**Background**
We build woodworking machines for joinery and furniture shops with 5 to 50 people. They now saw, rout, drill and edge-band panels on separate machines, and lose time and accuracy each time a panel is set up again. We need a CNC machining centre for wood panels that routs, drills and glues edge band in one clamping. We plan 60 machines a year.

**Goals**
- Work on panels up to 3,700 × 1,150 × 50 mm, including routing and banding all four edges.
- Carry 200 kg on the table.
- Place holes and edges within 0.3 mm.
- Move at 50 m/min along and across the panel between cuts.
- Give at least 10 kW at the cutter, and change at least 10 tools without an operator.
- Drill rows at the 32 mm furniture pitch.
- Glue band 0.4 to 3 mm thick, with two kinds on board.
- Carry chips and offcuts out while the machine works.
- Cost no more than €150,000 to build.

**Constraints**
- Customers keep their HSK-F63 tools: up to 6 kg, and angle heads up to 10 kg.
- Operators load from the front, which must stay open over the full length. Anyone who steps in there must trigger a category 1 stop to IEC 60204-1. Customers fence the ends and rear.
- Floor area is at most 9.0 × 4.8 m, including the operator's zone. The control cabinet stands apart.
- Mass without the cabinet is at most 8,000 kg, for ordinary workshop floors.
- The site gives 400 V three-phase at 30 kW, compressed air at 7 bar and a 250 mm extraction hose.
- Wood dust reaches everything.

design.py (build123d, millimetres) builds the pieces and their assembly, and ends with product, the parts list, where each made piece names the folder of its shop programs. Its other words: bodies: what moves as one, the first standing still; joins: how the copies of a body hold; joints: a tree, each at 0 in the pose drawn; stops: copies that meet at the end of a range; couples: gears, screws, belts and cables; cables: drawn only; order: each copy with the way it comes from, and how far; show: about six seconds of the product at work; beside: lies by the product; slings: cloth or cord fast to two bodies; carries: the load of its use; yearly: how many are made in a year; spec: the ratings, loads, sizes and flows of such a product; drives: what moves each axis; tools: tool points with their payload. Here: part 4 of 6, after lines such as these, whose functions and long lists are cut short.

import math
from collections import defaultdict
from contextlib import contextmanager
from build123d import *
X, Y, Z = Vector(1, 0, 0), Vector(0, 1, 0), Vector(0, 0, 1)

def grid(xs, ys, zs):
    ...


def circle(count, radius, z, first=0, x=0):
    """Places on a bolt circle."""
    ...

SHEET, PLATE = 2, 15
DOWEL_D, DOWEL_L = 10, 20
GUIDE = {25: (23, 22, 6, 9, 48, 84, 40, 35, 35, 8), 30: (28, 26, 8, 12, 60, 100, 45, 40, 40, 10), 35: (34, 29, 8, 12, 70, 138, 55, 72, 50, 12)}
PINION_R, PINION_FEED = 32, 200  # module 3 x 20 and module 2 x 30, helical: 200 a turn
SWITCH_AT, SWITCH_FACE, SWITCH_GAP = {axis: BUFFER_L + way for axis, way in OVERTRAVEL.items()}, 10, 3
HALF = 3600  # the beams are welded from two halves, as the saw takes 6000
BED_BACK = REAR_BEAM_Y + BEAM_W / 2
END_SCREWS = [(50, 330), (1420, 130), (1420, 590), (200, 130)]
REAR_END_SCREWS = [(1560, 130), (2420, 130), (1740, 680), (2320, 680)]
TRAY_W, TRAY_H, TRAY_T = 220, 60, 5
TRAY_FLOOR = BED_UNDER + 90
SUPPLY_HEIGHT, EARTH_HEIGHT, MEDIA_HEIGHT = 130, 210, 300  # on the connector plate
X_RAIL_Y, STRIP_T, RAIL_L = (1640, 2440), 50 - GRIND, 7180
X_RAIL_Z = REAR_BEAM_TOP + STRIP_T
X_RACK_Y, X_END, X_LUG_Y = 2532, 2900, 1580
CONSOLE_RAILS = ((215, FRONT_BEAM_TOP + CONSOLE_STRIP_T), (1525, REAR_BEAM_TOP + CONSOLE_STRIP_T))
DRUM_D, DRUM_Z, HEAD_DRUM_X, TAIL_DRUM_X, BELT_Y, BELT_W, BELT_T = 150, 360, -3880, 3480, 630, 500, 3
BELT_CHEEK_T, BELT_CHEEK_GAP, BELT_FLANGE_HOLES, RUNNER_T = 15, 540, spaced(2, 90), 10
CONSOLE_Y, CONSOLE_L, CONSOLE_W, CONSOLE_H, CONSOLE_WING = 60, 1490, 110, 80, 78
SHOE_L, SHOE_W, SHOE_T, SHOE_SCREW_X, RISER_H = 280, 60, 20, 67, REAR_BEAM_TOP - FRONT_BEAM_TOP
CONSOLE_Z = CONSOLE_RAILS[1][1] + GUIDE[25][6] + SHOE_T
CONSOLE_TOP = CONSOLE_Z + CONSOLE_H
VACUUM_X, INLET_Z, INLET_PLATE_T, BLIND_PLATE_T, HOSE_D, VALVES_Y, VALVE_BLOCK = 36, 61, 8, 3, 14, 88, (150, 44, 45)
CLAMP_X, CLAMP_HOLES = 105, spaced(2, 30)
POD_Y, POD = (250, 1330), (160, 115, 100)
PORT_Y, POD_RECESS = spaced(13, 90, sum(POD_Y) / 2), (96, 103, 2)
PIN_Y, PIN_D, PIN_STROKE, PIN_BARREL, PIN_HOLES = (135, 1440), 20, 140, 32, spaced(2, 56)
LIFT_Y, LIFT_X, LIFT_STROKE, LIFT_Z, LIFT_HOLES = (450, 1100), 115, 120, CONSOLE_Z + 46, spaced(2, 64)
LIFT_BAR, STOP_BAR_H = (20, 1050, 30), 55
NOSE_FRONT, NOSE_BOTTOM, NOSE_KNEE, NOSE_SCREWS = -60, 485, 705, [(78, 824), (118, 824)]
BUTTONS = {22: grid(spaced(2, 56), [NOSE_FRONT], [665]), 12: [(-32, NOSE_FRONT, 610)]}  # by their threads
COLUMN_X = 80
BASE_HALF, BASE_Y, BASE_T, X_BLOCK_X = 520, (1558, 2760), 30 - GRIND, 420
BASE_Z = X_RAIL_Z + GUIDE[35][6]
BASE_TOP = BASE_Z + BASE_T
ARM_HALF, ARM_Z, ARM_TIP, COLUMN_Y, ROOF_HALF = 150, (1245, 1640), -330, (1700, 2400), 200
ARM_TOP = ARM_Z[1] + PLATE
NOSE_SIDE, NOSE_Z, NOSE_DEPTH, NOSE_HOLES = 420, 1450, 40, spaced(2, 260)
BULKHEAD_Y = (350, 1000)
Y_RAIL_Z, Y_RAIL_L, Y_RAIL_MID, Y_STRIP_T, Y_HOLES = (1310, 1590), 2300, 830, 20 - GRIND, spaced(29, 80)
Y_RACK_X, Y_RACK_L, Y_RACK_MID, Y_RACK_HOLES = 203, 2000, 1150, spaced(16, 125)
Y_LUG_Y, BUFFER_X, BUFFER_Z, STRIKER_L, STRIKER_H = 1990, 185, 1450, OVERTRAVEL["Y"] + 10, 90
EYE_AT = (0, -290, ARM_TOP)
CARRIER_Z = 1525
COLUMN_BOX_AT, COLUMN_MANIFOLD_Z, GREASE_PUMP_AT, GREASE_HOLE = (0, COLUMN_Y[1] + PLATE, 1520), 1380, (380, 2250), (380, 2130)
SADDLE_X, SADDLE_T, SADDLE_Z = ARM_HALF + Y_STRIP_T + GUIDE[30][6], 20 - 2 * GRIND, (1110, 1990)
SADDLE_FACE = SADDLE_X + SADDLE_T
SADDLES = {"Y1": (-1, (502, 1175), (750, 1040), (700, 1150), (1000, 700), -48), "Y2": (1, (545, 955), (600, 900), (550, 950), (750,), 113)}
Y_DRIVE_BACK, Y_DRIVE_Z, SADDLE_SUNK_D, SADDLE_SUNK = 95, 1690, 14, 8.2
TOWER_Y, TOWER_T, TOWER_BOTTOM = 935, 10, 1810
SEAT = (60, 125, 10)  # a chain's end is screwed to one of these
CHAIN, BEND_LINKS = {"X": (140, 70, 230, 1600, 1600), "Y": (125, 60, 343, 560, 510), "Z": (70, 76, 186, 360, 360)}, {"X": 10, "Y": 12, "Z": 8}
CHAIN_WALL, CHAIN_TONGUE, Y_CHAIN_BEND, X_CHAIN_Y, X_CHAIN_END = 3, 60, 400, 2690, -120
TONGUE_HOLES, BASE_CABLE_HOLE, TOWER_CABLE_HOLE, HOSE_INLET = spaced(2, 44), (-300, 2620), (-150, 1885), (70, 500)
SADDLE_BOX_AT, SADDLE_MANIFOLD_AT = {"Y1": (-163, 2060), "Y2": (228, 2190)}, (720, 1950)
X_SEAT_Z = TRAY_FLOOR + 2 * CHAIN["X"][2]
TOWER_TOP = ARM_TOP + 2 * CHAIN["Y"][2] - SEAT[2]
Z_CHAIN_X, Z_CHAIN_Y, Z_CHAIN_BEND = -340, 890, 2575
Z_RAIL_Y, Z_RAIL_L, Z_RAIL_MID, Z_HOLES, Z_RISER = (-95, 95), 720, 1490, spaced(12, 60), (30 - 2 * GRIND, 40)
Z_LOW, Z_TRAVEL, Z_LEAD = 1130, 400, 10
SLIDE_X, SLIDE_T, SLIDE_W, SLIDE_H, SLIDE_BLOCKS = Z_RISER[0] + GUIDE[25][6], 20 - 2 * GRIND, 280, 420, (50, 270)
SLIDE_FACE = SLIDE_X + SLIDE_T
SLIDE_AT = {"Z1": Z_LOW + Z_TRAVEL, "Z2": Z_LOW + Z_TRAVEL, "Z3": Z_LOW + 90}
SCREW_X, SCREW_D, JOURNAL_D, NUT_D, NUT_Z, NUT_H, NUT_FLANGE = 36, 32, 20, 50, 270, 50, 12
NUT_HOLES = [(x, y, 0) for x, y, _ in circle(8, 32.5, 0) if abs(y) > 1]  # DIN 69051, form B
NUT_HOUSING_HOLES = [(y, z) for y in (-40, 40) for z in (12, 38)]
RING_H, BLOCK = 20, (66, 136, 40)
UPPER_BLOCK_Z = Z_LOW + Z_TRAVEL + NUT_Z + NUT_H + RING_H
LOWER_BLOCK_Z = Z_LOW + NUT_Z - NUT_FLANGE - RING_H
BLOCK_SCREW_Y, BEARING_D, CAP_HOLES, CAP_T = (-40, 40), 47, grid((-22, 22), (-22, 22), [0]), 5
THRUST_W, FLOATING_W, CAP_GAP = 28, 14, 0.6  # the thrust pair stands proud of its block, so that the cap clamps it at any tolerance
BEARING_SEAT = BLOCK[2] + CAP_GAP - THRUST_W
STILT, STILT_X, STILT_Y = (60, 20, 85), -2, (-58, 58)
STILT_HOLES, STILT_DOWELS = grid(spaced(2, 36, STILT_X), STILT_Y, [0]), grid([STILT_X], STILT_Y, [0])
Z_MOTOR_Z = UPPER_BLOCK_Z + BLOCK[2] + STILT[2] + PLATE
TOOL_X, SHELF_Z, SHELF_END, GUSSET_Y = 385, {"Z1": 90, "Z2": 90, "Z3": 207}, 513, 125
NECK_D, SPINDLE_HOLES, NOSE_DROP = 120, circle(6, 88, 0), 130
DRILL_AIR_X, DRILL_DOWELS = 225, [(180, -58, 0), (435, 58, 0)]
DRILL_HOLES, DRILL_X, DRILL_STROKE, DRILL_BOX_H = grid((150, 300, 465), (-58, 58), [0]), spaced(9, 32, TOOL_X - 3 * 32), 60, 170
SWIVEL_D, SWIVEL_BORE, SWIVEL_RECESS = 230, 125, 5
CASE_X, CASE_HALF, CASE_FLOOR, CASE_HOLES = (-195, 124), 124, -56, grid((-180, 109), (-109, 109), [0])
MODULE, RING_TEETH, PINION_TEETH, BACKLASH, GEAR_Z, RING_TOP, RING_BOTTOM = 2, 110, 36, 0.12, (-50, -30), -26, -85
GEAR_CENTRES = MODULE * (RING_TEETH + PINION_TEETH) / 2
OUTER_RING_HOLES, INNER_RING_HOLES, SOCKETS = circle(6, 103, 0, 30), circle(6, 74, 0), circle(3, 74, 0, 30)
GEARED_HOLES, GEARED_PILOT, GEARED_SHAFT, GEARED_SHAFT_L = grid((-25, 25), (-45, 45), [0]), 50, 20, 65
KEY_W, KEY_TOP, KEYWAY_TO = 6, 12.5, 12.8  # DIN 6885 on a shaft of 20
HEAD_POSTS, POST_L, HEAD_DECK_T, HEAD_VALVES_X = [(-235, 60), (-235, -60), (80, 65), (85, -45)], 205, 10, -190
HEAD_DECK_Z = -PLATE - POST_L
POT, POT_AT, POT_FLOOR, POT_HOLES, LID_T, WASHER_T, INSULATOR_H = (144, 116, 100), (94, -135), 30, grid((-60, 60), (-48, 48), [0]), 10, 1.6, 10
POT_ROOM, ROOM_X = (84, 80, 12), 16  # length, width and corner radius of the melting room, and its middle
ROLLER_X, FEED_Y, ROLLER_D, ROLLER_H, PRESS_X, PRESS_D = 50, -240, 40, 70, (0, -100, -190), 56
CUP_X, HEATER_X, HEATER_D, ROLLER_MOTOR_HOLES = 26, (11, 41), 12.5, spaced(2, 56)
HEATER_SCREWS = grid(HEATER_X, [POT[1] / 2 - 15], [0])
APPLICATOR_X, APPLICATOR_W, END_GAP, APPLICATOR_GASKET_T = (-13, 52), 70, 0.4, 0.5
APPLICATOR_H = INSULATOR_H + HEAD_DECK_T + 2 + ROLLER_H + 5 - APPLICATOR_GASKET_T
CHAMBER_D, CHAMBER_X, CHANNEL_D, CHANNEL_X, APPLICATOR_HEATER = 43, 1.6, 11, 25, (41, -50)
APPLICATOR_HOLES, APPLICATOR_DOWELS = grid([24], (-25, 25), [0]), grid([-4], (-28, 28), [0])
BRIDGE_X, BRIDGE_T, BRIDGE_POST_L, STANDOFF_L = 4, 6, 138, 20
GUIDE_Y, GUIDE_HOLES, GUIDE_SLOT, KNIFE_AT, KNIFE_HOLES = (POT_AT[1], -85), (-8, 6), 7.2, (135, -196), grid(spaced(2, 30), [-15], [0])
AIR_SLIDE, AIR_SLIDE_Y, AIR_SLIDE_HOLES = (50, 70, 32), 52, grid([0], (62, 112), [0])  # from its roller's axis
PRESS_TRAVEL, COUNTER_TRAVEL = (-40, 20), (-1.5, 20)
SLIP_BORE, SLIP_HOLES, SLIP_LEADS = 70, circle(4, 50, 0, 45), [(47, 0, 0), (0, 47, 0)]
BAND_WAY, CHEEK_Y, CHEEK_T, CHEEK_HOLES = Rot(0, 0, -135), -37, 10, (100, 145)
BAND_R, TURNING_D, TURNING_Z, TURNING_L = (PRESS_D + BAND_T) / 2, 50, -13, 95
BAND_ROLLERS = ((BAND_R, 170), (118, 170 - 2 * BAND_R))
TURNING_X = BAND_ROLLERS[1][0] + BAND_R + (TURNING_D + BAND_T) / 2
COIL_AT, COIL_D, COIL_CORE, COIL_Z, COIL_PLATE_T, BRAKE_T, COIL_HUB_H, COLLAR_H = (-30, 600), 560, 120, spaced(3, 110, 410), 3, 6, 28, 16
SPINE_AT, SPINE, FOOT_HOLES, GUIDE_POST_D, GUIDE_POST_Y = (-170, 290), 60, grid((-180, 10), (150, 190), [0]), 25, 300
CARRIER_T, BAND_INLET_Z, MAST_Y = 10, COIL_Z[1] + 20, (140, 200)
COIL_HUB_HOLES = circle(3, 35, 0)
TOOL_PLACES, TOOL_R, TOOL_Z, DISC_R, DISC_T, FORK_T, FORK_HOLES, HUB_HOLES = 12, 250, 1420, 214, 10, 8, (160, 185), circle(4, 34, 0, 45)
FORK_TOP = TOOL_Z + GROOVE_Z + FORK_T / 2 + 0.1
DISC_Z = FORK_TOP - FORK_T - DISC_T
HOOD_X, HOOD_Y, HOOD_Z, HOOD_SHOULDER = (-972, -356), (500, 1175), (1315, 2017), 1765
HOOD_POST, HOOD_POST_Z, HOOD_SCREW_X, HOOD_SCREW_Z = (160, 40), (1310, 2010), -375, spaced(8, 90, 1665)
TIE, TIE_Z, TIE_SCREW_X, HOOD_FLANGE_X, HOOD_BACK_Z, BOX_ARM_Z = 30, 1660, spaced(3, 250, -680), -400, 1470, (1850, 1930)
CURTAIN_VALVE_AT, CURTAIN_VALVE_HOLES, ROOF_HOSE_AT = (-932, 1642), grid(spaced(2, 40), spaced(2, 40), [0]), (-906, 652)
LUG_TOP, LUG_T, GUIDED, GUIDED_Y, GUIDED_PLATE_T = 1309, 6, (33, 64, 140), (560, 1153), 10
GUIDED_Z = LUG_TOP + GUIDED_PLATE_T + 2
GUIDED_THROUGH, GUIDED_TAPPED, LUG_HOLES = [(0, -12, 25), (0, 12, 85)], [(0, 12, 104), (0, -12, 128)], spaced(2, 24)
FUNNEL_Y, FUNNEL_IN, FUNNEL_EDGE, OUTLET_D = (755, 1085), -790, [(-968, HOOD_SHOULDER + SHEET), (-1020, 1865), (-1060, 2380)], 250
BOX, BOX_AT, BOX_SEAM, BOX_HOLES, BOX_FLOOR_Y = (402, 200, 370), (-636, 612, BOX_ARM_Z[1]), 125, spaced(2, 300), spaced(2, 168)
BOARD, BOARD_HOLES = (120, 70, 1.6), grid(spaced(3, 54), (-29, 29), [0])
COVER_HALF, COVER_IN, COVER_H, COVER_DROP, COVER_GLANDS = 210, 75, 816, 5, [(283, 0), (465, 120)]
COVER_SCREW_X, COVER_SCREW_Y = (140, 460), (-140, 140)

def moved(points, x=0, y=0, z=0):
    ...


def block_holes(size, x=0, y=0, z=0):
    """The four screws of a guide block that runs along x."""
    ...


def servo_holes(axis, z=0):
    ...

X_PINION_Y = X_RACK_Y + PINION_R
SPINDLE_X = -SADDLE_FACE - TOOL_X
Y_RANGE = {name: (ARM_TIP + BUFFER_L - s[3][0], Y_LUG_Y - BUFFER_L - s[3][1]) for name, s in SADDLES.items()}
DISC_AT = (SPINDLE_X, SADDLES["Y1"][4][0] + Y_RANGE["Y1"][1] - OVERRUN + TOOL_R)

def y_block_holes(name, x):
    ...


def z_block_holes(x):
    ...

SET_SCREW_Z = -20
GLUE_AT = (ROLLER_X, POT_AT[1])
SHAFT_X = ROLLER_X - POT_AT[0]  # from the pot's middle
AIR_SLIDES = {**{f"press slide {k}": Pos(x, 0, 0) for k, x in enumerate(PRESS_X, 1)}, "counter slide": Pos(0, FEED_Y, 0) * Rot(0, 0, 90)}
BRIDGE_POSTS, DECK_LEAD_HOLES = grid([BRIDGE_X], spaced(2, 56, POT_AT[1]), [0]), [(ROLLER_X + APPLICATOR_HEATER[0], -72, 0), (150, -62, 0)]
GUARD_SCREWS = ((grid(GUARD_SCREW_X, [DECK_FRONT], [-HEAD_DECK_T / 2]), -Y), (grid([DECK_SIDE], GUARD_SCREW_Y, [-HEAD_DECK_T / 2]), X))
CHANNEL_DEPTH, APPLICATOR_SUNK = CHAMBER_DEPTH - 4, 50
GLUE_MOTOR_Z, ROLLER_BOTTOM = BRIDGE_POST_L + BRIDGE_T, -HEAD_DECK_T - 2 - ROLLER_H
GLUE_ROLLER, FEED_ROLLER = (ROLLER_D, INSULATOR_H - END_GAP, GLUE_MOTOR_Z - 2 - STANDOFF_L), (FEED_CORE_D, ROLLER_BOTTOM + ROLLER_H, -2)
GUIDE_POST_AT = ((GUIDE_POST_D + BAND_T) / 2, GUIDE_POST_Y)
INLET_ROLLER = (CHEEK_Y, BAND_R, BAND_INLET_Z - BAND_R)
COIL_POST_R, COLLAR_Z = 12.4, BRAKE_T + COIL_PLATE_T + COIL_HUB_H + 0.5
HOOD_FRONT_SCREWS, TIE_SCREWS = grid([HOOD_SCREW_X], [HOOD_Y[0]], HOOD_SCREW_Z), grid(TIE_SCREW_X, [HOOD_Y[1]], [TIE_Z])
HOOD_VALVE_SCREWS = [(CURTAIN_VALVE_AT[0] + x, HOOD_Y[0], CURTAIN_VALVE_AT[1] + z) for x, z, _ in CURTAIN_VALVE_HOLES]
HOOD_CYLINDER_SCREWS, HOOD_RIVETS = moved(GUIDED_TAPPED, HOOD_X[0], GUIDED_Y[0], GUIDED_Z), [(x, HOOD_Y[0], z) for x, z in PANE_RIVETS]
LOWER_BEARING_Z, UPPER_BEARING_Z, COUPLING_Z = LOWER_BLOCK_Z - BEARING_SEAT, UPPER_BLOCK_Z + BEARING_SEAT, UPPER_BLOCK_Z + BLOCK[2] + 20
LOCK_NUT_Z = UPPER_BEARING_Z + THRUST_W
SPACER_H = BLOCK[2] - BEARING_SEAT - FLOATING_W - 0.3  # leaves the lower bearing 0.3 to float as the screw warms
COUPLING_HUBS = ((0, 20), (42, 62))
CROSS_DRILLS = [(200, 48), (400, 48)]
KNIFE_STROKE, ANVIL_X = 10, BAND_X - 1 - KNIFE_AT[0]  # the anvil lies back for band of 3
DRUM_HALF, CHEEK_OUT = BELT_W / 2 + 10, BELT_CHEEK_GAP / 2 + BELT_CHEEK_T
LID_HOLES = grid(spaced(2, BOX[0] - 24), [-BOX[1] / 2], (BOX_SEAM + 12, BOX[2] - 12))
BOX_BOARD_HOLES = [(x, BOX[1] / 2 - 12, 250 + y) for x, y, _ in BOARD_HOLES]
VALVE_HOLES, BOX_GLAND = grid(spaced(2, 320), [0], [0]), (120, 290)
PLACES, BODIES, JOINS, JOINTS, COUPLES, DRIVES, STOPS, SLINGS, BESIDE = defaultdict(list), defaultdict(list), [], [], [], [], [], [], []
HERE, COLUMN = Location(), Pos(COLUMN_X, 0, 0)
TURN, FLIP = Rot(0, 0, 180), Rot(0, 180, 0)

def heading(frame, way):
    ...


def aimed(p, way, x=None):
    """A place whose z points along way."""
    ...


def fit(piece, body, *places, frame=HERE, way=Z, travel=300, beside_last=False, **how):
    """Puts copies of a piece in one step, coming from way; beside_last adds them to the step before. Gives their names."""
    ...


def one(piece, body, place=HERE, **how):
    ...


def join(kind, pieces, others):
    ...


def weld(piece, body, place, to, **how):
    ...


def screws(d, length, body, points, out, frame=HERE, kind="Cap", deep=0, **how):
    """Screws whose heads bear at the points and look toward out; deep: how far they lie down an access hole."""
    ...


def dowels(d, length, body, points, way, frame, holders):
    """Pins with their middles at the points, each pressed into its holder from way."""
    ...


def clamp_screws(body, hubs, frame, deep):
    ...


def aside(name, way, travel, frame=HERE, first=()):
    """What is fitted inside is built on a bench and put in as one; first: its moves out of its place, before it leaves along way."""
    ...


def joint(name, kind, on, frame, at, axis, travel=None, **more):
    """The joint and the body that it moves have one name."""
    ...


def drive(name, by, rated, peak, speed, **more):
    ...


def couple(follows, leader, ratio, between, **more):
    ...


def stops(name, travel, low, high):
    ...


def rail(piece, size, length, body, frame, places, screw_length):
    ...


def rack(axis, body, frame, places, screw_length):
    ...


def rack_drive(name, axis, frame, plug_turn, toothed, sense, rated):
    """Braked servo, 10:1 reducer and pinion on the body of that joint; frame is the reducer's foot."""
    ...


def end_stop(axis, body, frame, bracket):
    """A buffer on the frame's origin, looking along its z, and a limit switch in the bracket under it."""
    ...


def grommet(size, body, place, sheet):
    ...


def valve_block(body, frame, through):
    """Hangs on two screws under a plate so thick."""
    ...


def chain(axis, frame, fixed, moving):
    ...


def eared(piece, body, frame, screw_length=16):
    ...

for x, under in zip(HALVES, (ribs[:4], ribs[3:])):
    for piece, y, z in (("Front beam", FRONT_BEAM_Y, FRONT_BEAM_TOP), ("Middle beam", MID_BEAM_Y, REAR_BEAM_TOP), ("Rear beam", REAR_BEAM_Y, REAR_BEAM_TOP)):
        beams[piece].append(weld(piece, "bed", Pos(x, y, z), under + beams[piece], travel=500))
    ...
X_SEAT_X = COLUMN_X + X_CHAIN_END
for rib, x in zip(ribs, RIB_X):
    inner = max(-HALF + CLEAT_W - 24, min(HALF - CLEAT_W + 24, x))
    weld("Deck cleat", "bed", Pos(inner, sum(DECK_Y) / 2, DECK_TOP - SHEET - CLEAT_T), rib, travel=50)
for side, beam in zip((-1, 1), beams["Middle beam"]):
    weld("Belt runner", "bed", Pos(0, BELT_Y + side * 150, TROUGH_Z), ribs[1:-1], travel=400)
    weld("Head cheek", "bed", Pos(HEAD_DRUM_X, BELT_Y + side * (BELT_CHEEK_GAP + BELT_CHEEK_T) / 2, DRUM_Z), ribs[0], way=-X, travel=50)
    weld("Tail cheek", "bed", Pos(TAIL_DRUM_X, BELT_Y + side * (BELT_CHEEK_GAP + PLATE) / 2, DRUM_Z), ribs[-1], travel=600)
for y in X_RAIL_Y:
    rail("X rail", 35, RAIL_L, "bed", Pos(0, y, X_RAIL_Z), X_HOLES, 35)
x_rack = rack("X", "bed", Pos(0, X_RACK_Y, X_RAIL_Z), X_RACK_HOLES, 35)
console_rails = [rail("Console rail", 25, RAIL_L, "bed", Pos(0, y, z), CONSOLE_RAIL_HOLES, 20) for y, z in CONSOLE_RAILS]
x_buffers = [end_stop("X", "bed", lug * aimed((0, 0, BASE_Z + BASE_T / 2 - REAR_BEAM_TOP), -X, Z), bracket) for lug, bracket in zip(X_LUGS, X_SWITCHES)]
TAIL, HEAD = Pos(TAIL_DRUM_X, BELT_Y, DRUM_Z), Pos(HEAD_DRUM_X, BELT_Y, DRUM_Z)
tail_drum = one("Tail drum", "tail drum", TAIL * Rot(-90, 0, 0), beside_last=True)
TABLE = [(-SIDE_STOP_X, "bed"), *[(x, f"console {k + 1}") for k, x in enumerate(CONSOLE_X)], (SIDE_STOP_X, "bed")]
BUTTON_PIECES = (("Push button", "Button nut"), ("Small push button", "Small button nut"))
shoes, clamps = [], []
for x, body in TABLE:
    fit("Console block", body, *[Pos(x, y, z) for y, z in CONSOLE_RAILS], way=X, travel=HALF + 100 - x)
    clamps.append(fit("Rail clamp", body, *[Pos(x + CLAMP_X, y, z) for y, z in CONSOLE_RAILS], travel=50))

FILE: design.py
for k, (x, body) in enumerate(TABLE):
    at, side = Pos(x, 0, 0), 1 if x < 0 else -1
    seats = [at * Pos(0, y, z + GUIDE[25][6]) for y, z in CONSOLE_RAILS]
    shoes.append(fit("Console shoe", body, *seats, travel=60)[0])
    for seat in seats:
        screws(6, 20, body, block_holes(25, z=SHOE_T - 7) + grid([CLAMP_X], CLAMP_HOLES, [SHOE_T - 7]), Z, seat)
    one("Console riser", body, seats[0] * Pos(0, 0, SHOE_T), travel=60)
    beam = one("Side stop beam" if body == "bed" else "Console beam", body, at * Pos(0, CONSOLE_Y, CONSOLE_Z), travel=100)
    for (y, _), length in zip(CONSOLE_RAILS, (65, 25)):
        screws(8, length, body, grid((-SHOE_SCREW_X, SHOE_SCREW_X), [y], [CONSOLE_Z + 10]), Z, at)
    valve_block(body, at * Pos(0, VALVES_Y, CONSOLE_Z), 10)
    lift = f"side stop {1 + (x > 0)}" if body == "bed" else f"lifting bar {k}"
    for y in LIFT_Y:
        frame = at * Pos(side * LIFT_X, y, LIFT_Z) * (HERE if side > 0 else TURN)
        pair = [one("Lift cylinder", body, frame=frame), one("Lift rod", lift, frame=frame, beside_last=True)]
        screws(6, 16, body, grid([CONSOLE_W / 2 + 8 - LIFT_X], LIFT_HOLES, [-12]), X, frame)
    bar, height, head = ("Side stop bar", STOP_BAR_H, "Cap") if body == "bed" else ("Lifting bar", LIFT_BAR[2], "Sunk")
    one(bar, lift, at * Pos(side * LIFT_X, sum(LIFT_Y) / 2, LIFT_Z + 4), travel=60)
    screws(6, height + 15, lift, grid([side * LIFT_X], LIFT_Y, [LIFT_Z + 4 + height]), Z, at, head)
    joint(lift, "slide", body, frame, (0, 0, 0), Z, (0, LIFT_STROKE))
    drive(lift, pair, 960, 1120, 300)
    if body == "bed":
        one("Side stop cap", body, at * Pos(0, CONSOLE_Y, CONSOLE_Z), way=-Y, travel=80)
        for clamp, guide in zip(clamps[k], console_rails):
            join("clamp", clamp, guide)  # set once and left without air, so a side stop counts as part of the bed
    else:
        for y, end in zip(PIN_Y, ("front", "rear")):
            pin, frame = f"{end} stop {k}", at * Pos(0, y, CONSOLE_TOP)
            pair = [one("Stop cylinder", body, frame=frame, travel=200), one("Stop pin", pin, frame=frame, beside_last=True)]
            screws(6, 16, body, grid([0], PIN_HOLES, [6]), Z, frame, "Button")
            joint(pin, "slide", body, frame, (0, 0, 0), Z, (0, PIN_STROKE))
            drive(pin, pair, 290, 340, 400)
        for piece, y, way in (("Inlet plate", CONSOLE_Y - INLET_PLATE_T, -Y), ("Blind plate", CONSOLE_Y + CONSOLE_L, Y)):
            join("glue", one(piece, body, at * Pos(0, y, CONSOLE_Z), way=way, travel=20), beam)
        one("Hose fitting", body, frame=at * aimed((VACUUM_X, CONSOLE_Y - INLET_PLATE_T, CONSOLE_Z + INLET_Z), -Y), travel=30)
        with aside(f"nose {k}", -Y, 200):
            strip = one("Nose strip", body, at)
            for way in (-1, 1):
                weld("Nose cheek", body, at * Pos(way * (CONSOLE_W + SHEET) / 2, 0, 0), strip, way=X * way, travel=20)
            for (button, nut), places in zip(BUTTON_PIECES, BUTTONS.values()):
                fit(button, body, *[aimed(p, -Y) for p in places], frame=at, way=-Y, travel=50)
                fit(nut, body, *[aimed(p, Y) for p in moved(places, y=SHEET)], frame=at, way=Y, travel=170)
        for piece, places in (("Vacuum valve", [y for y in PORT_Y if y not in POD_Y]), ("Open vacuum valve", POD_Y)):
            fit(piece, body, *[Pos(x + VACUUM_X, y, CONSOLE_TOP) for y in places], travel=20)
        join("clamp", fit("Pod", body, *[Pos(x, y, CONSOLE_TOP) for y in POD_Y], travel=50), beam)
    for way in (-1, 1):
        screws(6, 10, body, [(way * (CONSOLE_W / 2 + SHEET), y, z) for y, z in NOSE_SCREWS], X * way, at, "Button")
for k, (x, body) in list(enumerate(TABLE))[1:-1]:
    travel = (TABLE[k - 1][0] + SHOE_L - x, TABLE[k + 1][0] - SHOE_L - x)  # up to its neighbours as they stand; with them it goes further
    joint(body, "slide", "bed", HERE, (x, *CONSOLE_RAILS[0]), X, travel, holds_by=[clamps[k][0], console_rails[0]])
    stops(body, travel, [shoes[k], shoes[k - 1]], [shoes[k], shoes[k + 1]])
for x in (-X_BLOCK_X, X_BLOCK_X):
    fit("X block", "X", *[Pos(COLUMN_X + x, y, X_RAIL_Z) for y in X_RAIL_Y], way=X, travel=HALF + 600)
for side, piece in ((-1, "Left end cover"), (1, "Right end cover")):
    sheet = one(piece, "bed", Pos(side * HALF, 0, 0), way=X * side, travel=600)
    if side < 0:
        grommet("Large", "bed", aimed((-HALF - SHEET, *HOSE_INLET), -X), sheet)
    one("Rear end cover", "bed", Pos(side * (HALF + SHEET / 2), 0, 0), way=X * side, travel=50)
    screws(6, 12, "bed", [(side * (HALF + SHEET), y, z) for y, z in END_SCREWS + REAR_END_SCREWS], X * side, kind="Button")
SUPPLY = aimed((-HALF - 6, BED_BACK + TRAY_W / 2 + 3, TRAY_FLOOR - TRAY_T + SUPPLY_HEIGHT), -X, Y)
for piece, height in (("Supply connector", SUPPLY_HEIGHT), ("Media inlet", MEDIA_HEIGHT)):
    eared(piece, "bed", SUPPLY * Pos(0, SUPPLY_HEIGHT - height, 0), 12)
EARTH = SUPPLY * Pos(0, SUPPLY_HEIGHT - EARTH_HEIGHT, 0)
one("Earth lug", "bed", frame=EARTH, travel=20)
screws(6, 10, "bed", [(0, 0, 1.5)], Z, EARTH)

# Head of the chip belt, outside the left cover
head_drum = one("Head drum", "chip belt", HEAD * Rot(-90, 0, 0), way=-X, travel=200)
BELT_MOTOR = HEAD * aimed((0, CHEEK_OUT, 0), Y, -X)
for piece, part, frame in (("Flange bearing", "insert", HEAD * aimed((0, -CHEEK_OUT, 0), -Y, X)), ("Belt gearmotor", "hub", BELT_MOTOR)):
    case = one(piece, "bed", frame=frame, travel=160)
    hub = one(f"{piece} {part}", "chip belt", frame=frame, beside_last=True)
    screws(10, 25, "bed", grid([0], BELT_FLANGE_HOLES, [11]), Z, frame)
    join("press", hub, head_drum)  # the gear's hub is keyed, the bearing's insert has set screws
belt = one("Chip belt", "bed", Pos((HEAD_DRUM_X + TAIL_DRUM_X) / 2, BELT_Y, DRUM_Z), in_place="threaded")
joint("chip belt", "hinge", "bed", HEAD, (0, 0, 0), Y)
joint("tail drum", "hinge", "bed", TAIL, (0, 0, 0), Y)
COUPLES.append({"follows": "tail drum", "drive": "chip belt", "between": [tail_drum, head_drum], "belt": belt})
drive("chip belt", [case, hub], 80, 130, 150)

# Column and arm: one MAG weldment, lowered on the X blocks
Y_LUGS = {"Y1": COLUMN * Pos(-BUFFER_X, Y_LUG_Y, BUFFER_Z) * FLIP, "Y2": COLUMN * Pos(BUFFER_X, Y_LUG_Y, BUFFER_Z)}
Y_SWITCHES = {name: [COLUMN * Pos(s[0] * BUFFER_X, y, BUFFER_Z - STRIKER_H / 2 - SWITCH_GAP - SWITCH_FACE) * Rot(0, 0, turn) for y, turn in ((ARM_TIP, 90), (Y_LUG_Y, -90))]
              for name, s in SADDLES.items()}
DISC = COLUMN * Pos(*DISC_AT, 0)
with aside("column", Z, 500):
    base = one("Base plate", "X", COLUMN * Pos(0, 0, BASE_Z))
    cheeks = [weld("Arm cheek", "X", COLUMN * Pos(side * (ARM_HALF - PLATE / 2), 0, 0), base) for side in (-1, 1)]
    floor = weld("Arm floor", "X", COLUMN * Pos(0, ARM_TIP, ARM_Z[0]), cheeks, travel=450)
    for y in (*BULKHEAD_Y, COLUMN_Y[0] - PLATE / 2):
        weld("Bulkhead", "X", COLUMN * Pos(0, y, ARM_Z[0] + PLATE), [floor, *cheeks], travel=450)
    weld("Column front", "X", COLUMN * Pos(0, COLUMN_Y[0], BASE_TOP), [base, *cheeks], way=X, travel=900)
    weld("Column back", "X", COLUMN * Pos(0, COLUMN_Y[1], BASE_TOP), [base, *cheeks], way=Y, travel=400)
    roof = weld("Arm roof", "X", COLUMN * Pos(0, 0, ARM_Z[1]), cheeks, travel=50)
    weld("Eye pad", "X", COLUMN * Pos(*EYE_AT[:2], ARM_Z[1]), roof, way=-Y, travel=100)
    tip = weld("Arm end", "X", COLUMN * Pos(0, ARM_TIP, NOSE_Z), cheeks, way=-Y, travel=50)
    for side, cheek, lug, brackets in zip((-1, 1), cheeks, Y_LUGS.values(), Y_SWITCHES.values()):
        for z in Y_RAIL_Z:
            weld("Arm strip", "X", COLUMN * aimed((side * ARM_HALF, Y_RAIL_MID, z), X * side, Y), cheek, way=X * side, travel=100)
        for bracket, seat in zip(brackets, (tip, weld("Arm lug", "X", lug, cheek, way=X * side, travel=100))):
            weld("Arm switch bracket", "X", bracket, seat, way=X * side, travel=100)
    carrier = weld("Magazine carrier", "X", DISC * Pos(0, 0, CARRIER_Z), cheeks[0], way=-X, travel=100)
    weld("Carrier gusset", "X", COLUMN * Pos(-ARM_HALF, 2270, CARRIER_Z) * TURN, [cheeks[0], carrier], way=-X, travel=1100)
    hanger = weld("Chain hanger", "X", COLUMN * Pos(X_CHAIN_END - (SEAT[0] + TOWER_T) / 2, X_CHAIN_Y, BASE_Z), base, way=-Z, travel=50)
    weld("Chain seat", "X", COLUMN * Pos(X_CHAIN_END, X_CHAIN_Y, X_SEAT_Z), hanger, way=-Z, travel=50)
screws(8, 40, "X", [p for x in (-X_BLOCK_X, X_BLOCK_X) for y in X_RAIL_Y for p in block_holes(35, x, y, BASE_TOP)], Z, COLUMN)
X_RANGE = (-X_END - COLUMN_X, X_END - COLUMN_X)
joint("X", "slide", "bed", COLUMN, (0, X_RAIL_Y[0], X_RAIL_Z), X, X_RANGE)
stops("X", X_RANGE, [base, x_buffers[0]], [base, x_buffers[1]])
SERVOS = {"X": rack_drive("X", "X", COLUMN * Pos(0, X_PINION_Y, BASE_TOP), -90, x_rack, -1, 5950)}
one("Eye bolt", "X", COLUMN * Pos(*EYE_AT), travel=40)
COLUMN_BOX = COLUMN * aimed(COLUMN_BOX_AT, Y, X)
eared("Junction box", "X", COLUMN_BOX)
eared("Fluid manifold", "X", COLUMN * aimed((*COLUMN_BOX_AT[:2], COLUMN_MANIFOLD_Z), Y, X))

eared("Grease pump", "X", COLUMN * Pos(*GREASE_PUMP_AT, BASE_TOP))

# Saddles
saddles = {}
for name, (side, (y0, y1), blocks, strikes, units, chain_x) in SADDLES.items():
    out, hand = X * side, TURN if side < 0 else HERE
    rails = [COLUMN * aimed((side * (ARM_HALF + Y_STRIP_T), Y_RAIL_MID, z), out, Y) for z in Y_RAIL_Z]
    for frame in rails:
        rail("Y rail", 30, Y_RAIL_L, "X", frame, Y_HOLES, 30)
    for y in blocks:
        fit("Y block", name, *[frame * Pos(y - Y_RAIL_MID, 0, 0) for frame in rails], way=Y, travel=COLUMN_Y[1] + 100 - y)
    toothed = rack("Y", "X", COLUMN * Pos(side * Y_RACK_X, Y_RACK_MID, ARM_TOP) * Rot(0, 0, -90 * side), Y_RACK_HOLES, 30)
    buffers = [end_stop("Y", "X", COLUMN * aimed((side * BUFFER_X, ARM_TIP, BUFFER_Z), Y), Y_SWITCHES[name][0]), end_stop("Y", "X", Y_LUGS[name] * aimed((0, 0, 0), -Y, Z), Y_SWITCHES[name][1])]
    foot = COLUMN * Pos(side * (Y_RACK_X + PINION_R), y1 + Y_DRIVE_BACK, Y_DRIVE_Z + PLATE)
    with aside(f"{name} saddle", out, 900):
        plate = saddles[name] = one("Router saddle" if side < 0 else "Gluing saddle", name, COLUMN * Pos(side * SADDLE_X, 0, 0))
        strikers = [weld("Striker", name, COLUMN * Pos(side * (SADDLE_X - 40), y, BUFFER_Z) * hand, plate, way=-out, travel=50) for y in (strikes[0] + STRIKER_L / 2, strikes[1] - STRIKER_L / 2)]
        weld("Drive bracket", name, foot * Pos(0, 0, -PLATE / 2) * (FLIP if side < 0 else HERE), plate, way=Y, travel=200)
        tower = weld("Router tower" if side < 0 else "Gluing tower", name, COLUMN * Pos(0, TOWER_Y, 0), plate, way=-out, travel=150)
        weld("Chain seat", name, COLUMN * Pos(chain_x, TOWER_Y + TOWER_T / 2, TOWER_TOP) * Rot(0, 0, 90), tower, travel=50)
        if side < 0:
            weld("Chain anchor", name, COLUMN * Pos(Z_CHAIN_X + CHAIN["Z"][2] + CHAIN["Z"][1] / 2, Z_CHAIN_Y, Z_CHAIN_BEND - CHAIN["Z"][3]), tower, way=-Y, travel=50)
            post = weld("Hood post", name, COLUMN * Pos(-SADDLE_FACE - HOOD_POST[0] / 2, HOOD_Y[0] + SHEET + HOOD_POST[1] / 2, HOOD_POST_Z[0]), plate, way=out, travel=50)
            arm = weld("Box arm", name, COLUMN * Pos(BOX_AT[0], BOX_AT[1] + BOX_FLOOR_Y[0], sum(BOX_ARM_Z) / 2), post, way=out, travel=50)
            for x in BOX_HOLES:
                weld("Box bearer", name, COLUMN * Pos(BOX_AT[0] + x, BOX_AT[1] + BOX_FLOOR_Y[0], BOX_AT[2]), arm, travel=100)
            weld("Hood tie", name, COLUMN * Pos(-SADDLE_FACE, HOOD_Y[1] - SHEET - TIE / 2, TIE_Z), plate, way=out, travel=50)
    screws(8, 20, name, y_block_holes(name, side * (SADDLE_FACE - SADDLE_SUNK)), out, COLUMN, deep=SADDLE_SUNK)
    joint(name, "slide", "X", COLUMN, (side * SADDLE_X, sum(blocks) / 2, BUFFER_Z), Y, Y_RANGE[name])
    stops(name, Y_RANGE[name], [strikers[0], buffers[0]], [strikers[1], buffers[1]])
    SERVOS[name] = rack_drive(name, "Y", foot * Rot(0, 0, 90), 90, toothed, side, 2650)
    eared("Junction box", name, COLUMN * aimed((SADDLE_BOX_AT[name][0], TOWER_Y + TOWER_T, SADDLE_BOX_AT[name][1]), Y, Z))
eared("Fluid manifold", "Y1", COLUMN * aimed((-SADDLE_X, *SADDLE_MANIFOLD_AT), X, Y))
one("Nose cover", "X", COLUMN * Pos(0, ARM_TIP - PLATE - 12, NOSE_Z), way=-Y, travel=60)
for side in (-1, 1):
    screws(6, 12, "X", grid([side * NOSE_SIDE / 2], [ARM_TIP - PLATE / 2], [NOSE_Z + z for z in NOSE_HOLES]), X * side, COLUMN, "Button")


def z_unit(name, on, frame, shelf_piece):
    """Rails, ball screw, braked servo and slide; gives the frame of the working unit's seat on the tool axis."""
    low, turning, axis = SLIDE_AT[name], f"{name} screw", frame * Pos(SCREW_X, 0, 0)
    for y in Z_RAIL_Y:
        seat = frame * aimed((0, y, Z_RAIL_MID), X, Z)
        one("Rail riser", on, frame=seat, travel=100)
        rail("Z rail", 25, Z_RAIL_L, on, seat * Pos(0, 0, Z_RISER[0]), Z_HOLES, 60)
        for z in SLIDE_BLOCKS:
            one("Z block", name, Pos(low + z - Z_RAIL_MID, 0, Z_RISER[0]), frame=seat, way=X, travel=900)
    with aside(f"{name} ball screw", X, 150, frame):
        screw = one("Ball screw", turning, frame=axis)
        nut = one("Ball nut", name, Pos(0, 0, low + NUT_Z), frame=axis, beside_last=True)
        one("Nut housing", name, Pos(0, 0, low + NUT_Z), frame=axis, travel=600)
        screws(8, 30, name, moved(NUT_HOLES, z=low + NUT_Z - NUT_FLANGE), -Z, axis)
        rings = []
        for way, z, kind in ((-1, LOWER_BLOCK_Z, "Floating bearing"), (1, UPPER_BLOCK_Z, "Thrust bearing")):
            end = axis * Pos(0, 0, z) * (Rot(180, 0, 0) if way < 0 else HERE)
            rings.append(one("Stop ring", on, Pos(0, 0, -RING_H), frame=end, travel=150))
            block = one("Bearing block", on, frame=end, travel=150)
            one(f"{kind} outer ring", on, Pos(0, 0, BEARING_SEAT), frame=end, travel=100)
            inner = one(f"{kind} inner ring", turning, Pos(0, 0, BEARING_SEAT), frame=end, beside_last=True)
            join("glue", rings[-1], block)
            join("press", inner, screw)  # k5, drawn at the nominal size
            if way < 0:
                one("Bearing spacer", on, Pos(0, 0, BLOCK[2] - SPACER_H), frame=end, travel=50)
            cap_z = BLOCK[2] + (CAP_GAP if way > 0 else 0)
            one("Bearing cap", on, Pos(0, 0, cap_z), frame=end, travel=70)
            screws(5, 16, on, moved(CAP_HOLES, z=cap_z + CAP_T), Z, end)
        one("Lock nut", turning, Pos(0, 0, LOCK_NUT_Z), frame=axis, travel=70)
    screws(10, 70, on, grid([BLOCK[0] - 12], BLOCK_SCREW_Y, (UPPER_BLOCK_Z + BLOCK[2] / 2, LOWER_BLOCK_Z - BLOCK[2] / 2)), X, frame)
    coupling = one("Coupling", turning, Pos(0, 0, COUPLING_Z), frame=axis, travel=100)
    dowels(DOWEL_D, DOWEL_L, on, moved(STILT_DOWELS, z=UPPER_BLOCK_Z + BLOCK[2]), Z, axis, [block, block])
    stilts = fit("Motor stilt", on, *[Pos(0, y, UPPER_BLOCK_Z + BLOCK[2]) for y in STILT_Y], frame=axis, travel=100)
    dowels(DOWEL_D, DOWEL_L, on, moved(STILT_DOWELS, z=Z_MOTOR_Z - PLATE), Z, axis, stilts)
    top = SERVOS[name] = axis * Pos(0, 0, Z_MOTOR_Z)
    one("Motor plate", on, frame=top, travel=50)
    screws(8, 120, on, STILT_HOLES, Z, top)
    case = one("Z servo", on, frame=top, travel=60)
    shaft = one("Z servo rotor", turning, frame=top, beside_last=True)
    screws(6, 25, on, servo_holes("Z", 12), Z, top)
    clamp_screws(turning, COUPLING_HUBS, axis * Pos(0, 0, COUPLING_Z), 60)
    join("clamp", coupling, [screw, shaft])
    shelf_at = frame * Pos(TOOL_X, 0, low + SHELF_Z[name])
    with aside(f"{name} slide", X, 700, frame, first=(X * 40, Z * -70) if name == "Z2" else ()):  # the drill slide passes under the terminal box's bearers
        plate = one("Slide plate", name, Pos(SLIDE_X, 0, low), frame=frame)
        shelf = weld(shelf_piece, name, HERE, plate, frame=shelf_at, way=X, travel=50)
        for y in (-GUSSET_Y, GUSSET_Y):
            weld("Slide gusset", name, Pos(SLIDE_FACE - TOOL_X, y, PLATE), [plate, shelf], frame=shelf_at, travel=400)
        if name == "Z1":
            weld("Chain mast", name, Pos(-Z_CHAIN_X + CHAIN["Z"][2] - CHAIN["Z"][1] / 2 - 10 + SPINDLE_X, SADDLES["Y1"][4][0] - Z_CHAIN_Y, PLATE), shelf, frame=shelf_at, travel=300)
        if name == "Z3":
            weld("Inlet mast", name, HERE, shelf, frame=shelf_at, travel=100)
    screws(6, 25, name, moved(z_block_holes(SLIDE_FACE), z=low), X, frame)
    screws(8, 35, name, [(SLIDE_FACE, y, low + NUT_Z + z) for y, z in NUT_HOUSING_HOLES], X, frame)
    travel = (Z_LOW - low, Z_LOW + Z_TRAVEL - low)
    joint(name, "slide", on, axis, (0, 0, low + NUT_Z), Z, travel)
    joint(turning, "hinge", on, axis, (0, 0, UPPER_BEARING_Z), Z)
    couple(turning, name, -360 / Z_LEAD, [screw, nut], unit=True)
    stops(name, travel, [nut, rings[0]], [nut, rings[1]])
    drive(name, [case, shaft], 3300, 5000, 500, brake=True)
    return shelf_at


def geared_servo(on, body, frame, turn):
    """frame is its foot; turn is where the key of its shaft looks."""
    pair = [one("Geared servo", on, frame=frame, travel=100), one("Geared output", body, Rot(0, 0, turn), frame=frame, beside_last=True)]
    screws(6, 25, on, moved(GEARED_HOLES, z=10), Z, frame)
    return pair


def swivel(name, on, frame):
    """Crossed roller bearing, toothed ring and pinion under a shelf, and their servo on top of it."""
    pinion, at, mesh = f"{name} pinion", frame * Pos(-GEAR_CENTRES, 0, 0), 180 + 180 / PINION_TEETH
    one("Swivel outer ring", on, frame=frame, way=-Z, travel=50)
    one("Swivel inner ring", name, frame=frame, beside_last=True)
    screws(6, 30, on, moved(OUTER_RING_HOLES, z=-18), -Z, frame, path=[[0, 0, -60], heading(frame, X * 400)])
    pair = geared_servo(on, pinion, at * Pos(0, 0, PLATE), mesh)
    small = one("Swivel pinion", pinion, Rot(0, 0, mesh), frame=at, way=-Z, travel=60)
    screws(6, 8, pinion, [(KEY_TOP + 8, 0, SET_SCREW_Z)], X, at * Rot(0, 0, mesh), "Set")
    large = one("Swivel ring", name, frame=frame, way=-Z, travel=60)
    joint(name, "hinge", on, frame, (0, 0, -13), Z)
    joint(pinion, "hinge", on, at, (0, 0, 0), Z)
    couple(pinion, name, -RING_TEETH / PINION_TEETH, [small, large])
    drive(name, pair, 85, 200, 290)


def gear_case(name, on, frame, drop):
    with aside(f"{name} gear case", X, 1200, frame, first=(Z * -drop,)):
        tray = one("Gear case", on, frame=frame)
        join("weld", fit("Case post", on, *[Pos(*p) for p in CASE_HOLES], frame=frame, travel=60), tray)


def cartridge(piece, part, on, body, frame, beneath_mast=False):
    ways = [{"path": [[0, 0, lift], [400, 0, 0]]} if beneath_mast else {} for lift in (110, 205)]
    pair = [one(piece, on, frame=frame, travel=200, **ways[0]), one(f"{piece} {part}", body, frame=frame, beside_last=True)]
    screws(8, 35, on, moved(SPINDLE_HOLES, z=PLATE + 22), Z, frame, **ways[1])
    return pair


def stud_roller(name, on, frame):
    """Its stud is screwed in along the frame's z."""
    one("Roller stud", on, frame=frame, way=-Z, travel=100)
    one("Press roller", name, frame=frame, beside_last=True)
    joint(name, "hinge", on, frame, (0, 0, -30), Z)


def roller_motor(body, frame):
    pair = [one("Roller motor", "swivel", frame=frame, travel=150), one("Roller motor shaft", body, frame=frame, beside_last=True)]
    screws(5, 16, "swivel", grid([0], ROLLER_MOTOR_HOLES, [8]), Z, frame)
    joint(body, "hinge", "swivel", frame, (0, 0, 0), Z)
    drive(body, pair, 2.5, 5, 960)


# Router spindle with C axis
ROUTER = z_unit("Z1", "Y1", COLUMN * Pos(-SADDLE_FACE, SADDLES["Y1"][4][0], 0) * TURN, "Spindle shelf")
swivel("C", "Z1", ROUTER)
screws(6, 70, "C", moved(INNER_RING_HOLES, z=RING_BOTTOM), -Z, ROUTER)
pair = cartridge("Spindle", "shaft", "Z1", "spindle", ROUTER)
join("press", one("Tool", "spindle", Pos(0, 0, -NOSE_DROP), frame=ROUTER, way=-Z, travel=50), pair[1])  # the spindle's drawbar grips the HSK taper, and air releases it
joint("spindle", "hinge", "Z1", ROUTER, (0, 0, 0), Z)
drive("spindle", pair, 9.5, 12, 144000)

# Drill block
DRILLS = z_unit("Z2", "Y1", COLUMN * Pos(-SADDLE_FACE, SADDLES["Y1"][4][1], 0) * TURN, "Drill shelf") * Pos(-TOOL_X, 0, 0)
block = one("Drill block", "Z2", frame=DRILLS, way=-Z, travel=240)
SLEEVES = ("Right-hand drill sleeve", "Left-hand drill sleeve")
DRIVEN = DRILL_X.index(TOOL_X) + 1  # the drill under the motor
drive(f"drill {DRIVEN}", [block, one("Drill rotor", f"drill {DRIVEN}", Pos(TOOL_X, 0, 0), frame=DRILLS, beside_last=True)], 3.2, 7, 27000)
for k, (x, y) in enumerate([(x, 0) for x in DRILL_X] + CROSS_DRILLS, 1):
    quill, on, barrel = f"quill {k}", "Z2", block
    if not y:
        on, inward = f"drill {k}", k + (1 if k < DRIVEN else -1)
        barrel = one(SLEEVES[k % 2], on, Pos(x, y, 0), frame=DRILLS, beside_last=True)
        joint(on, "hinge", "Z2", DRILLS, (x, y, -100), Z)
        if k != DRIVEN:
            couple(on, f"drill {inward}", -1, [barrel, f"{SLEEVES[inward % 2]}-{(inward + 1) // 2}"], unit=True)
    joint(quill, "slide", on, DRILLS, (x, y, -100), -Z, (0, DRILL_STROKE))
    drive(quill, [barrel, one("Cross drill quill" if y else "Drill spindle", quill, Pos(x, y, 0), frame=DRILLS, beside_last=True)], 630, 730, 400)
dowels(DOWEL_D, DOWEL_L, "Z2", DRILL_DOWELS, Z, DRILLS, [block, block])
screws(8, 30, "Z2", moved(DRILL_HOLES, z=PLATE), Z, DRILLS)

# Gluing unit: the main pressure roller turns on the swivel's axis. With band in it the head keeps within half a turn each way, and unwinds after each cut.
GLUER = z_unit("Z3", "Y2", COLUMN * Pos(SADDLE_FACE, SADDLES["Y2"][4][0], 0), "Gluing shelf")
HEAD_TOP, HEAD_DECK = GLUER * Pos(0, 0, RING_BOTTOM), GLUER * Pos(0, 0, RING_BOTTOM + HEAD_DECK_Z)
POT_FRAME, HEAD_VALVES, KNIFE = HEAD_DECK * Pos(*POT_AT, INSULATOR_H), HEAD_TOP * Pos(HEAD_VALVES_X, 0, -PLATE) * Rot(0, 0, 90), HEAD_DECK * Pos(*KNIFE_AT, -HEAD_DECK_T)
LID_FRAME, GLUE_AXIS, BAND_FRAME = POT_FRAME * Pos(0, 0, POT[2] + WASHER_T), HEAD_DECK * Pos(*GLUE_AT, 0), HEAD_DECK * BAND_WAY
APPLICATOR = GLUE_AXIS * Pos(0, 0, INSULATOR_H - APPLICATOR_GASKET_T)
swivel("swivel", "Z3", GLUER)
gear_case("swivel", "Z3", GLUER, 100)
screws(6, 70, "Z3", moved(CASE_HOLES, z=CASE_FLOOR), -Z, GLUER)
cartridge("Slip ring", "rotor", "Z3", "swivel", GLUER, beneath_mast=True)
stud_roller("inlet roller", "Z3", GLUER * aimed(INLET_ROLLER, -X))
with aside("head frame", -Z, 40):
    one("Head plate", "swivel", HEAD_TOP)
    valve_block("swivel", HEAD_VALVES, PLATE)
    fit("Head post", "swivel", *[HEAD_DECK * Pos(x, y, 0) for x, y in HEAD_POSTS], way=-Z, travel=20)
    screws(8, 30, "swivel", [(x, y, 0) for x, y in HEAD_POSTS], Z, HEAD_TOP)
    cheek = one("Band cheek", "swivel", frame=BAND_FRAME, way=-Z, travel=20)
    weld("Turning bar", "swivel", Pos(TURNING_X, 0, TURNING_Z) * Rot(45, 0, 0), cheek, frame=BAND_FRAME, way=Y, travel=20)
    screws(6, 25, "swivel", grid(CHEEK_HOLES, [CHEEK_Y - CHEEK_T / 2], [POST_L + PLATE]), Z, BAND_FRAME)
screws(6, 90, "swivel", moved(INNER_RING_HOLES, z=-PLATE), -Z, HEAD_TOP, path=[[0, 0, -310], [600, 0, 0]])
screws(5, 25, "swivel", moved(SLIP_HOLES, z=-PLATE), -Z, HEAD_TOP, path=[[0, 0, -310], [600, 0, 0]])
for k, (x, z) in enumerate(BAND_ROLLERS, 1):
    stud_roller(f"band roller {k}", "swivel", BAND_FRAME * aimed((x, CHEEK_Y, z), -Y))
with aside("gluing deck", X, 600, first=(Z * -150,)):
    pot = one("Glue pot", "swivel", frame=POT_FRAME)
    for z, way in ((0, -Z), (POT[2] - 20, Z)):
        join("press", one("Roller bush", "swivel", Pos(SHAFT_X, 0, z), frame=POT_FRAME, way=way, travel=30), pot)
    dowels(4, 16, "swivel", moved(APPLICATOR_DOWELS, SHAFT_X), -Z, POT_FRAME, [pot, pot])
    fit("Heater", "swivel", *[aimed((x, POT[1] / 2, POT_FLOOR / 2), Y) for x in HEATER_X], frame=POT_FRAME, way=Y, travel=80)
    screws(5, 8, "swivel", moved(HEATER_SCREWS, z=(POT_FLOOR - HEATER_D) / 2 + 0.02 - 8), -Z, POT_FRAME, "Set")
    fit("Insulator", "swivel", *[Pos(x, y, -INSULATOR_H) for x, y, _ in POT_HOLES], frame=POT_FRAME, way=-Z, travel=20)
    one("Head deck", "swivel", HEAD_DECK, way=-Z, travel=30)
    screws(6, 30, "swivel", moved(POT_HOLES, z=-INSULATOR_H - HEAD_DECK_T), -Z, POT_FRAME, "Sunk")
    one("Glue roller", "glue roller", frame=GLUE_AXIS, way=-Z, travel=250)
    one("Applicator gasket", "swivel", Pos(0, 0, APPLICATOR_GASKET_T), frame=APPLICATOR, way=-Z, travel=110)
    one("Applicator", "swivel", frame=APPLICATOR, way=-Z, travel=110)
    screws(6, 60, "swivel", moved(APPLICATOR_HOLES, z=APPLICATOR_SUNK - APPLICATOR_H), -Z, APPLICATOR, deep=APPLICATOR_SUNK)
    one("Heater", "swivel", aimed((APPLICATOR_HEATER[0], APPLICATOR_W / 2, APPLICATOR_HEATER[1]), Y), frame=APPLICATOR, way=Y, travel=80)
    screws(5, 8, "swivel", [(APPLICATOR_HEATER[0] + HEATER_D / 2 - 0.02 + 8, 15, APPLICATOR_HEATER[1])], X, APPLICATOR, "Set")
    pair = [one("Knife cylinder", "swivel", frame=KNIFE, way=-Z, travel=120), one("Knife", "knife", frame=KNIFE, beside_last=True)]
    screws(5, 20, "swivel", moved(KNIFE_HOLES, z=HEAD_DECK_T), Z, KNIFE)
    joint("knife", "slide", "swivel", KNIFE, (0, 0, -38), -X, (0, KNIFE_STROKE))
    drive("knife", pair, 1870, 2180, 500)
    fit("Band guide", "swivel", *[Pos(0, y, -HEAD_DECK_T) for y in GUIDE_Y], frame=HEAD_DECK, way=-X, travel=60)
    fit("Washer", "swivel", *[Pos(*p) for p in grid(GUIDE_HOLES, GUIDE_Y, [0])], frame=HEAD_DECK, travel=5)
    screws(6, 20, "swivel", grid(GUIDE_HOLES, GUIDE_Y, [WASHER_T]), Z, HEAD_DECK)
    join("glue", one("Pot gasket", "swivel", Pos(ROOM_X, 0, POT[2]), frame=POT_FRAME, travel=30), pot)  # with high-temperature silicone cement, good to 260 C
    fit("Washer", "swivel", *[Pos(x, y, POT[2]) for x, y, _ in POT_HOLES], frame=POT_FRAME, travel=30)
    one("Pot lid", "swivel", frame=LID_FRAME, travel=30)
    screws(6, 25, "swivel", moved(POT_HOLES, z=LID_T), Z, LID_FRAME)
    one("Granulate container", "swivel", Pos(CUP_X, 0, LID_T), frame=LID_FRAME, travel=30)
    one("Insulating standoff", "glue roller", Pos(0, 0, GLUE_ROLLER[2]), frame=GLUE_AXIS, travel=30)
    fit("Bridge post", "swivel", *[Pos(*p) for p in BRIDGE_POSTS], frame=HEAD_DECK, travel=30)
    screws(6, 20, "swivel", moved(BRIDGE_POSTS, z=-HEAD_DECK_T), -Z, HEAD_DECK)
    one("Motor bridge", "swivel", Pos(0, 0, BRIDGE_POST_L), frame=GLUE_AXIS, travel=120)
    screws(6, 20, "swivel", moved(BRIDGE_POSTS, z=GLUE_MOTOR_Z), Z, HEAD_DECK)
    roller_motor("glue roller", GLUE_AXIS * Pos(0, 0, GLUE_MOTOR_Z))
    roller_motor("feed roller", HEAD_DECK * Pos(ROLLER_X, FEED_Y, 0) * Rot(0, 0, 90))
    roller = one("Feed roller", "feed roller", Pos(ROLLER_X, FEED_Y, 0), frame=HEAD_DECK, way=-Z, travel=250)
    join("glue", one("Feed tyre", "feed roller", Pos(ROLLER_X, FEED_Y, 0), frame=HEAD_DECK, way=-Z, travel=100), roller)
    # Air sets the force of each roller; the trailing ones follow a curve, and draw back in an inside corner
    for name, place in AIR_SLIDES.items():
        frame = HEAD_DECK * place
        pair = [one("Air slide", "swivel", frame=frame, travel=60), one("Air slide yoke", name, frame=frame, beside_last=True)]
        screws(6, 40, "swivel", moved(AIR_SLIDE_HOLES, z=AIR_SLIDE[2]), Z, frame)
        joint(name, "slide", "swivel", frame, (0, AIR_SLIDE_Y, AIR_SLIDE[2] / 2), Y, COUNTER_TRAVEL if name == "counter slide" else PRESS_TRAVEL)
        drive(name, pair, 240, 280, 300)
        stud_roller(name.replace("slide", "roller"), name, frame * Pos(0, 0, -HEAD_DECK_T))
    one("Head guard", "swivel", frame=HEAD_DECK, way=-Y, travel=220)
    for places, out in GUARD_SCREWS:
        screws(4, 12, "swivel", moved(places, *(out * SHEET)), out, HEAD_DECK)
screws(8, 25, "swivel", [(x, y, -HEAD_DECK_T) for x, y in HEAD_POSTS], -Z, HEAD_DECK)
with aside("gluing cover", X, 500):
    cover = one("Gluing cover", "Z3", GLUER)
    back = weld("Cover back", "Z3", GLUER, cover, way=Y, travel=20)
    lid = weld("Cover lid", "Z3", GLUER * Pos(0, 0, COVER_H - COVER_DROP), [cover, back], travel=20)
    for x, y in COVER_GLANDS:
        grommet("Large", "Z3", GLUER * Pos(x - TOOL_X, y, COVER_H - COVER_DROP + SHEET), lid)
for side in (-1, 1):
    screws(6, 12, "Z3", grid([x - TOOL_X for x in COVER_SCREW_X], [side * COVER_HALF], [PLATE / 2]), Y * side, GLUER, "Button")
screws(6, 12, "Z3", grid([SHELF_END + SHEET - TOOL_X], COVER_SCREW_Y, [PLATE / 2]), X, GLUER, "Button")

# Tool disc; the place that looks toward the spindle is empty
DISC_SERVO = DISC * Pos(0, 0, CARRIER_Z + PLATE) * Rot(0, 0, 90)
drive("tool disc", geared_servo("X", "tool disc", DISC_SERVO, 90), 28, 65, 120)
joint("tool disc", "hinge", "X", DISC, (0, 0, CARRIER_Z), Z)
FORKS = [DISC * Rot(0, 0, 360 * k / TOOL_PLACES - 90) * Pos(TOOL_R, 0, 0) for k in range(TOOL_PLACES)]
with aside("tool wheel", -Z, 120):
    one("Disc hub", "tool disc", DISC * Pos(0, 0, DISC_Z + DISC_T) * TURN)
    one("Disc spacer", "tool disc", DISC * Pos(0, 0, DISC_Z + DISC_T), way=-Z, travel=90)
    one("Tool disc", "tool disc", DISC * Pos(0, 0, DISC_Z), way=-Z, travel=20)
    screws(6, 20, "tool disc", moved(HUB_HOLES, z=DISC_Z), -Z, DISC)
    forks = fit("Tool fork", "tool disc", *[f * Pos(0, 0, FORK_TOP) for f in FORKS], travel=30)
    seats = [p for r in FORK_HOLES for p in circle(TOOL_PLACES, r, FORK_TOP)]
    fit("Washer", "tool disc", *[Pos(*p) for p in seats], frame=DISC, travel=5)
    screws(6, 20, "tool disc", moved(seats, z=WASHER_T), Z, DISC)  # locked with threadlocker at 1.5 Nm, so that the acetal bears only 16 MPa
    for frame, fork in list(zip(FORKS, forks))[1:]:
        join("snap", one("Tool", "tool disc", Pos(0, 0, TOOL_Z), frame=frame, way=X, travel=80), fork)
screws(6, 100, "tool disc", [(0, 0, DISC_Z)], -Z, DISC, path=[[0, 0, -300], [-900, 0, 0]])
screws(6, 8, "tool disc", [(KEY_TOP + 8, 0, CARRIER_Z + SET_SCREW_Z)], X, DISC * TURN, "Set")

# Band magazine: it travels with the head, so the band's way keeps its length
COIL_FRAMES, MAGAZINE = [GLUER * Pos(*COIL_AT, z) for z in COIL_Z], GLUER * Pos(0, 0, -SWIVEL_RECESS)
with aside("band magazine", Y, 300):
    foot = one("Magazine foot", "Z3", MAGAZINE)
    spine = weld("Magazine spine", "Z3", MAGAZINE * Pos(*SPINE_AT, 0), foot, travel=50)
    arms = [weld("Coil carrier", "Z3", frame, spine, way=Y, travel=50) for frame in COIL_FRAMES]
    one("Guide post", "Z3", MAGAZINE * Pos(*GUIDE_POST_AT, 0), travel=30)
    screws(10, 30, "Z3", [(*GUIDE_POST_AT, -PLATE)], -Z, MAGAZINE)
    for frame, arm in list(zip(COIL_FRAMES, arms))[::-1]:
        join("glue", one("Brake ring", "Z3", frame, travel=30), arm)
        one("Coil post", "Z3", frame, travel=30)
        screws(10, 25, "Z3", [(0, 0, -CARRIER_T)], -Z, frame, "Sunk")
screws(10, 30, "Z3", moved(FOOT_HOLES, z=-PLATE), -Z, MAGAZINE)
for k, frame in enumerate(COIL_FRAMES, 1):
    body, seat = f"coil {k}", frame * Pos(0, 0, BRAKE_T + COIL_PLATE_T)
    with aside(f"coil plate {k}", Y, 650, first=(Z * 55,)):
        plate = one("Coil plate", body, frame * Pos(0, 0, BRAKE_T))
        one("Coil hub", body, seat, travel=30)
        screws(6, 16, body, moved(COIL_HUB_HOLES, z=BRAKE_T), -Z, frame, "Button")
    one("Shaft collar", "Z3", frame * Pos(0, 0, COLLAR_Z), path=[[0, 0, 25], [0, 350, 0]])
    screws(8, 8, "Z3", [(COIL_POST_R + 8, 0, COLLAR_Z + COLLAR_H / 2)], X, frame, "Set")
    join("rests", one("Band coil", body, seat, path=[[0, 0, 55], [0, 650, 0]]), plate)
    joint(body, "hinge", "Z3", frame, (0, 0, 20), Z)

# Terminal box, chains, hood
BOX_FRAME = COLUMN * Pos(*BOX_AT)
BOARD_FRAME = BOX_FRAME * aimed((0, BOX_BOARD_HOLES[0][1], 250), -Y, X)
grommet("Large", "Y1", BOX_FRAME * aimed((BOX_GLAND[0], BOX[1] / 2, BOX_GLAND[1]), Y), one("Terminal box", "Y1", frame=BOX_FRAME, travel=100))
screws(6, 10, "Y1", grid(BOX_HOLES, BOX_FLOOR_Y, [2]), Z, BOX_FRAME)
one("Sensor board", "Y1", frame=BOARD_FRAME, travel=230)
screws(3, 8, "Y1", moved(BOARD_HOLES, z=BOARD[2]), Z, BOARD_FRAME)
one("Terminal box lid", "Y1", frame=BOX_FRAME, travel=300)
screws(5, 12, "Y1", moved(LID_HOLES, y=-4), -Y, BOX_FRAME)
one("Valve terminal", "Y1", Pos(0, 0, BOX[2]), frame=BOX_FRAME, travel=50)
screws(5, 20, "Y1", moved(VALVE_HOLES, z=BOX[2] + 10), Z, BOX_FRAME)
CHAINS = {"X": Pos(X_SEAT_X + CHAIN_TONGUE / 2 + CHAIN["X"][3], X_CHAIN_Y, TRAY_FLOOR + SEAT[2] + CHAIN["X"][1] / 2 + CHAIN["X"][2]) * TURN,
          **{name: COLUMN * Pos(s[5], Y_CHAIN_BEND, ARM_TOP + CHAIN["Y"][1] / 2 + CHAIN["Y"][2]) * Rot(0, 0, 90) for name, s in SADDLES.items()},
          "Z1": COLUMN * aimed((Z_CHAIN_X, Z_CHAIN_Y, Z_CHAIN_BEND), -X, -Z)}
for (moving, frame), fixed in zip(CHAINS.items(), ("bed", "X", "X", "Y1")):
    chain(moving[0], frame, fixed, moving)
CURTAIN_CYLINDERS = (COLUMN * Pos(HOOD_X[0] + SHEET, GUIDED_Y[0], GUIDED_Z), COLUMN * Pos(-SADDLE_FACE, GUIDED_Y[1], GUIDED_Z) * TURN)
CURTAIN_VALVE = COLUMN * aimed((CURTAIN_VALVE_AT[0], HOOD_Y[0] + SHEET, CURTAIN_VALVE_AT[1]), Y, X)
one("Guided cylinder", "Y1", frame=CURTAIN_CYLINDERS[1], way=-Z, travel=160)
one("Guided plate", "curtain", frame=CURTAIN_CYLINDERS[1], beside_last=True)
screws(6, 45, "Y1", moved(GUIDED_THROUGH, GUIDED[0]), X, CURTAIN_CYLINDERS[1])
with aside("hood", -X, 750):
    hood = one("Hood", "Y1", COLUMN)
    roof = weld("Hood roof", "Y1", COLUMN * Pos(0, 0, HOOD_SHOULDER), hood)
    funnel = weld("Funnel", "Y1", COLUMN, roof, travel=50)
    weld("Funnel wall", "Y1", COLUMN, funnel, way=-X, travel=100)
    weld("Outlet flange", "Y1", COLUMN * Pos((FUNNEL_IN + FUNNEL_EDGE[-1][0]) / 2, sum(FUNNEL_Y) / 2, FUNNEL_EDGE[-1][1]), funnel, travel=50)
    join("glue", one("Hood pane", "Y1", COLUMN * Pos(0, HOOD_Y[0] + SHEET, 0), way=X, travel=600), hood)
    fit("Rivet", "Y1", *[aimed(p, -Y) for p in HOOD_RIVETS], frame=COLUMN, way=-Y, travel=20)
    grommet("Small", "Y1", COLUMN * Pos(*ROOF_HOSE_AT, HOOD_SHOULDER + SHEET), roof)
    one("Curtain valve", "Y1", frame=CURTAIN_VALVE, travel=40)
    screws(6, 12, "Y1", HOOD_VALVE_SCREWS, -Y, COLUMN, "Button")
    pair = [one("Guided cylinder", "Y1", frame=CURTAIN_CYLINDERS[0], way=X, travel=40), one("Guided plate", "curtain", frame=CURTAIN_CYLINDERS[0], beside_last=True)]
    screws(6, 12, "Y1", HOOD_CYLINDER_SCREWS, -X, COLUMN, "Button")
screws(6, 10, "Y1", HOOD_FRONT_SCREWS, -Y, COLUMN, "Button")
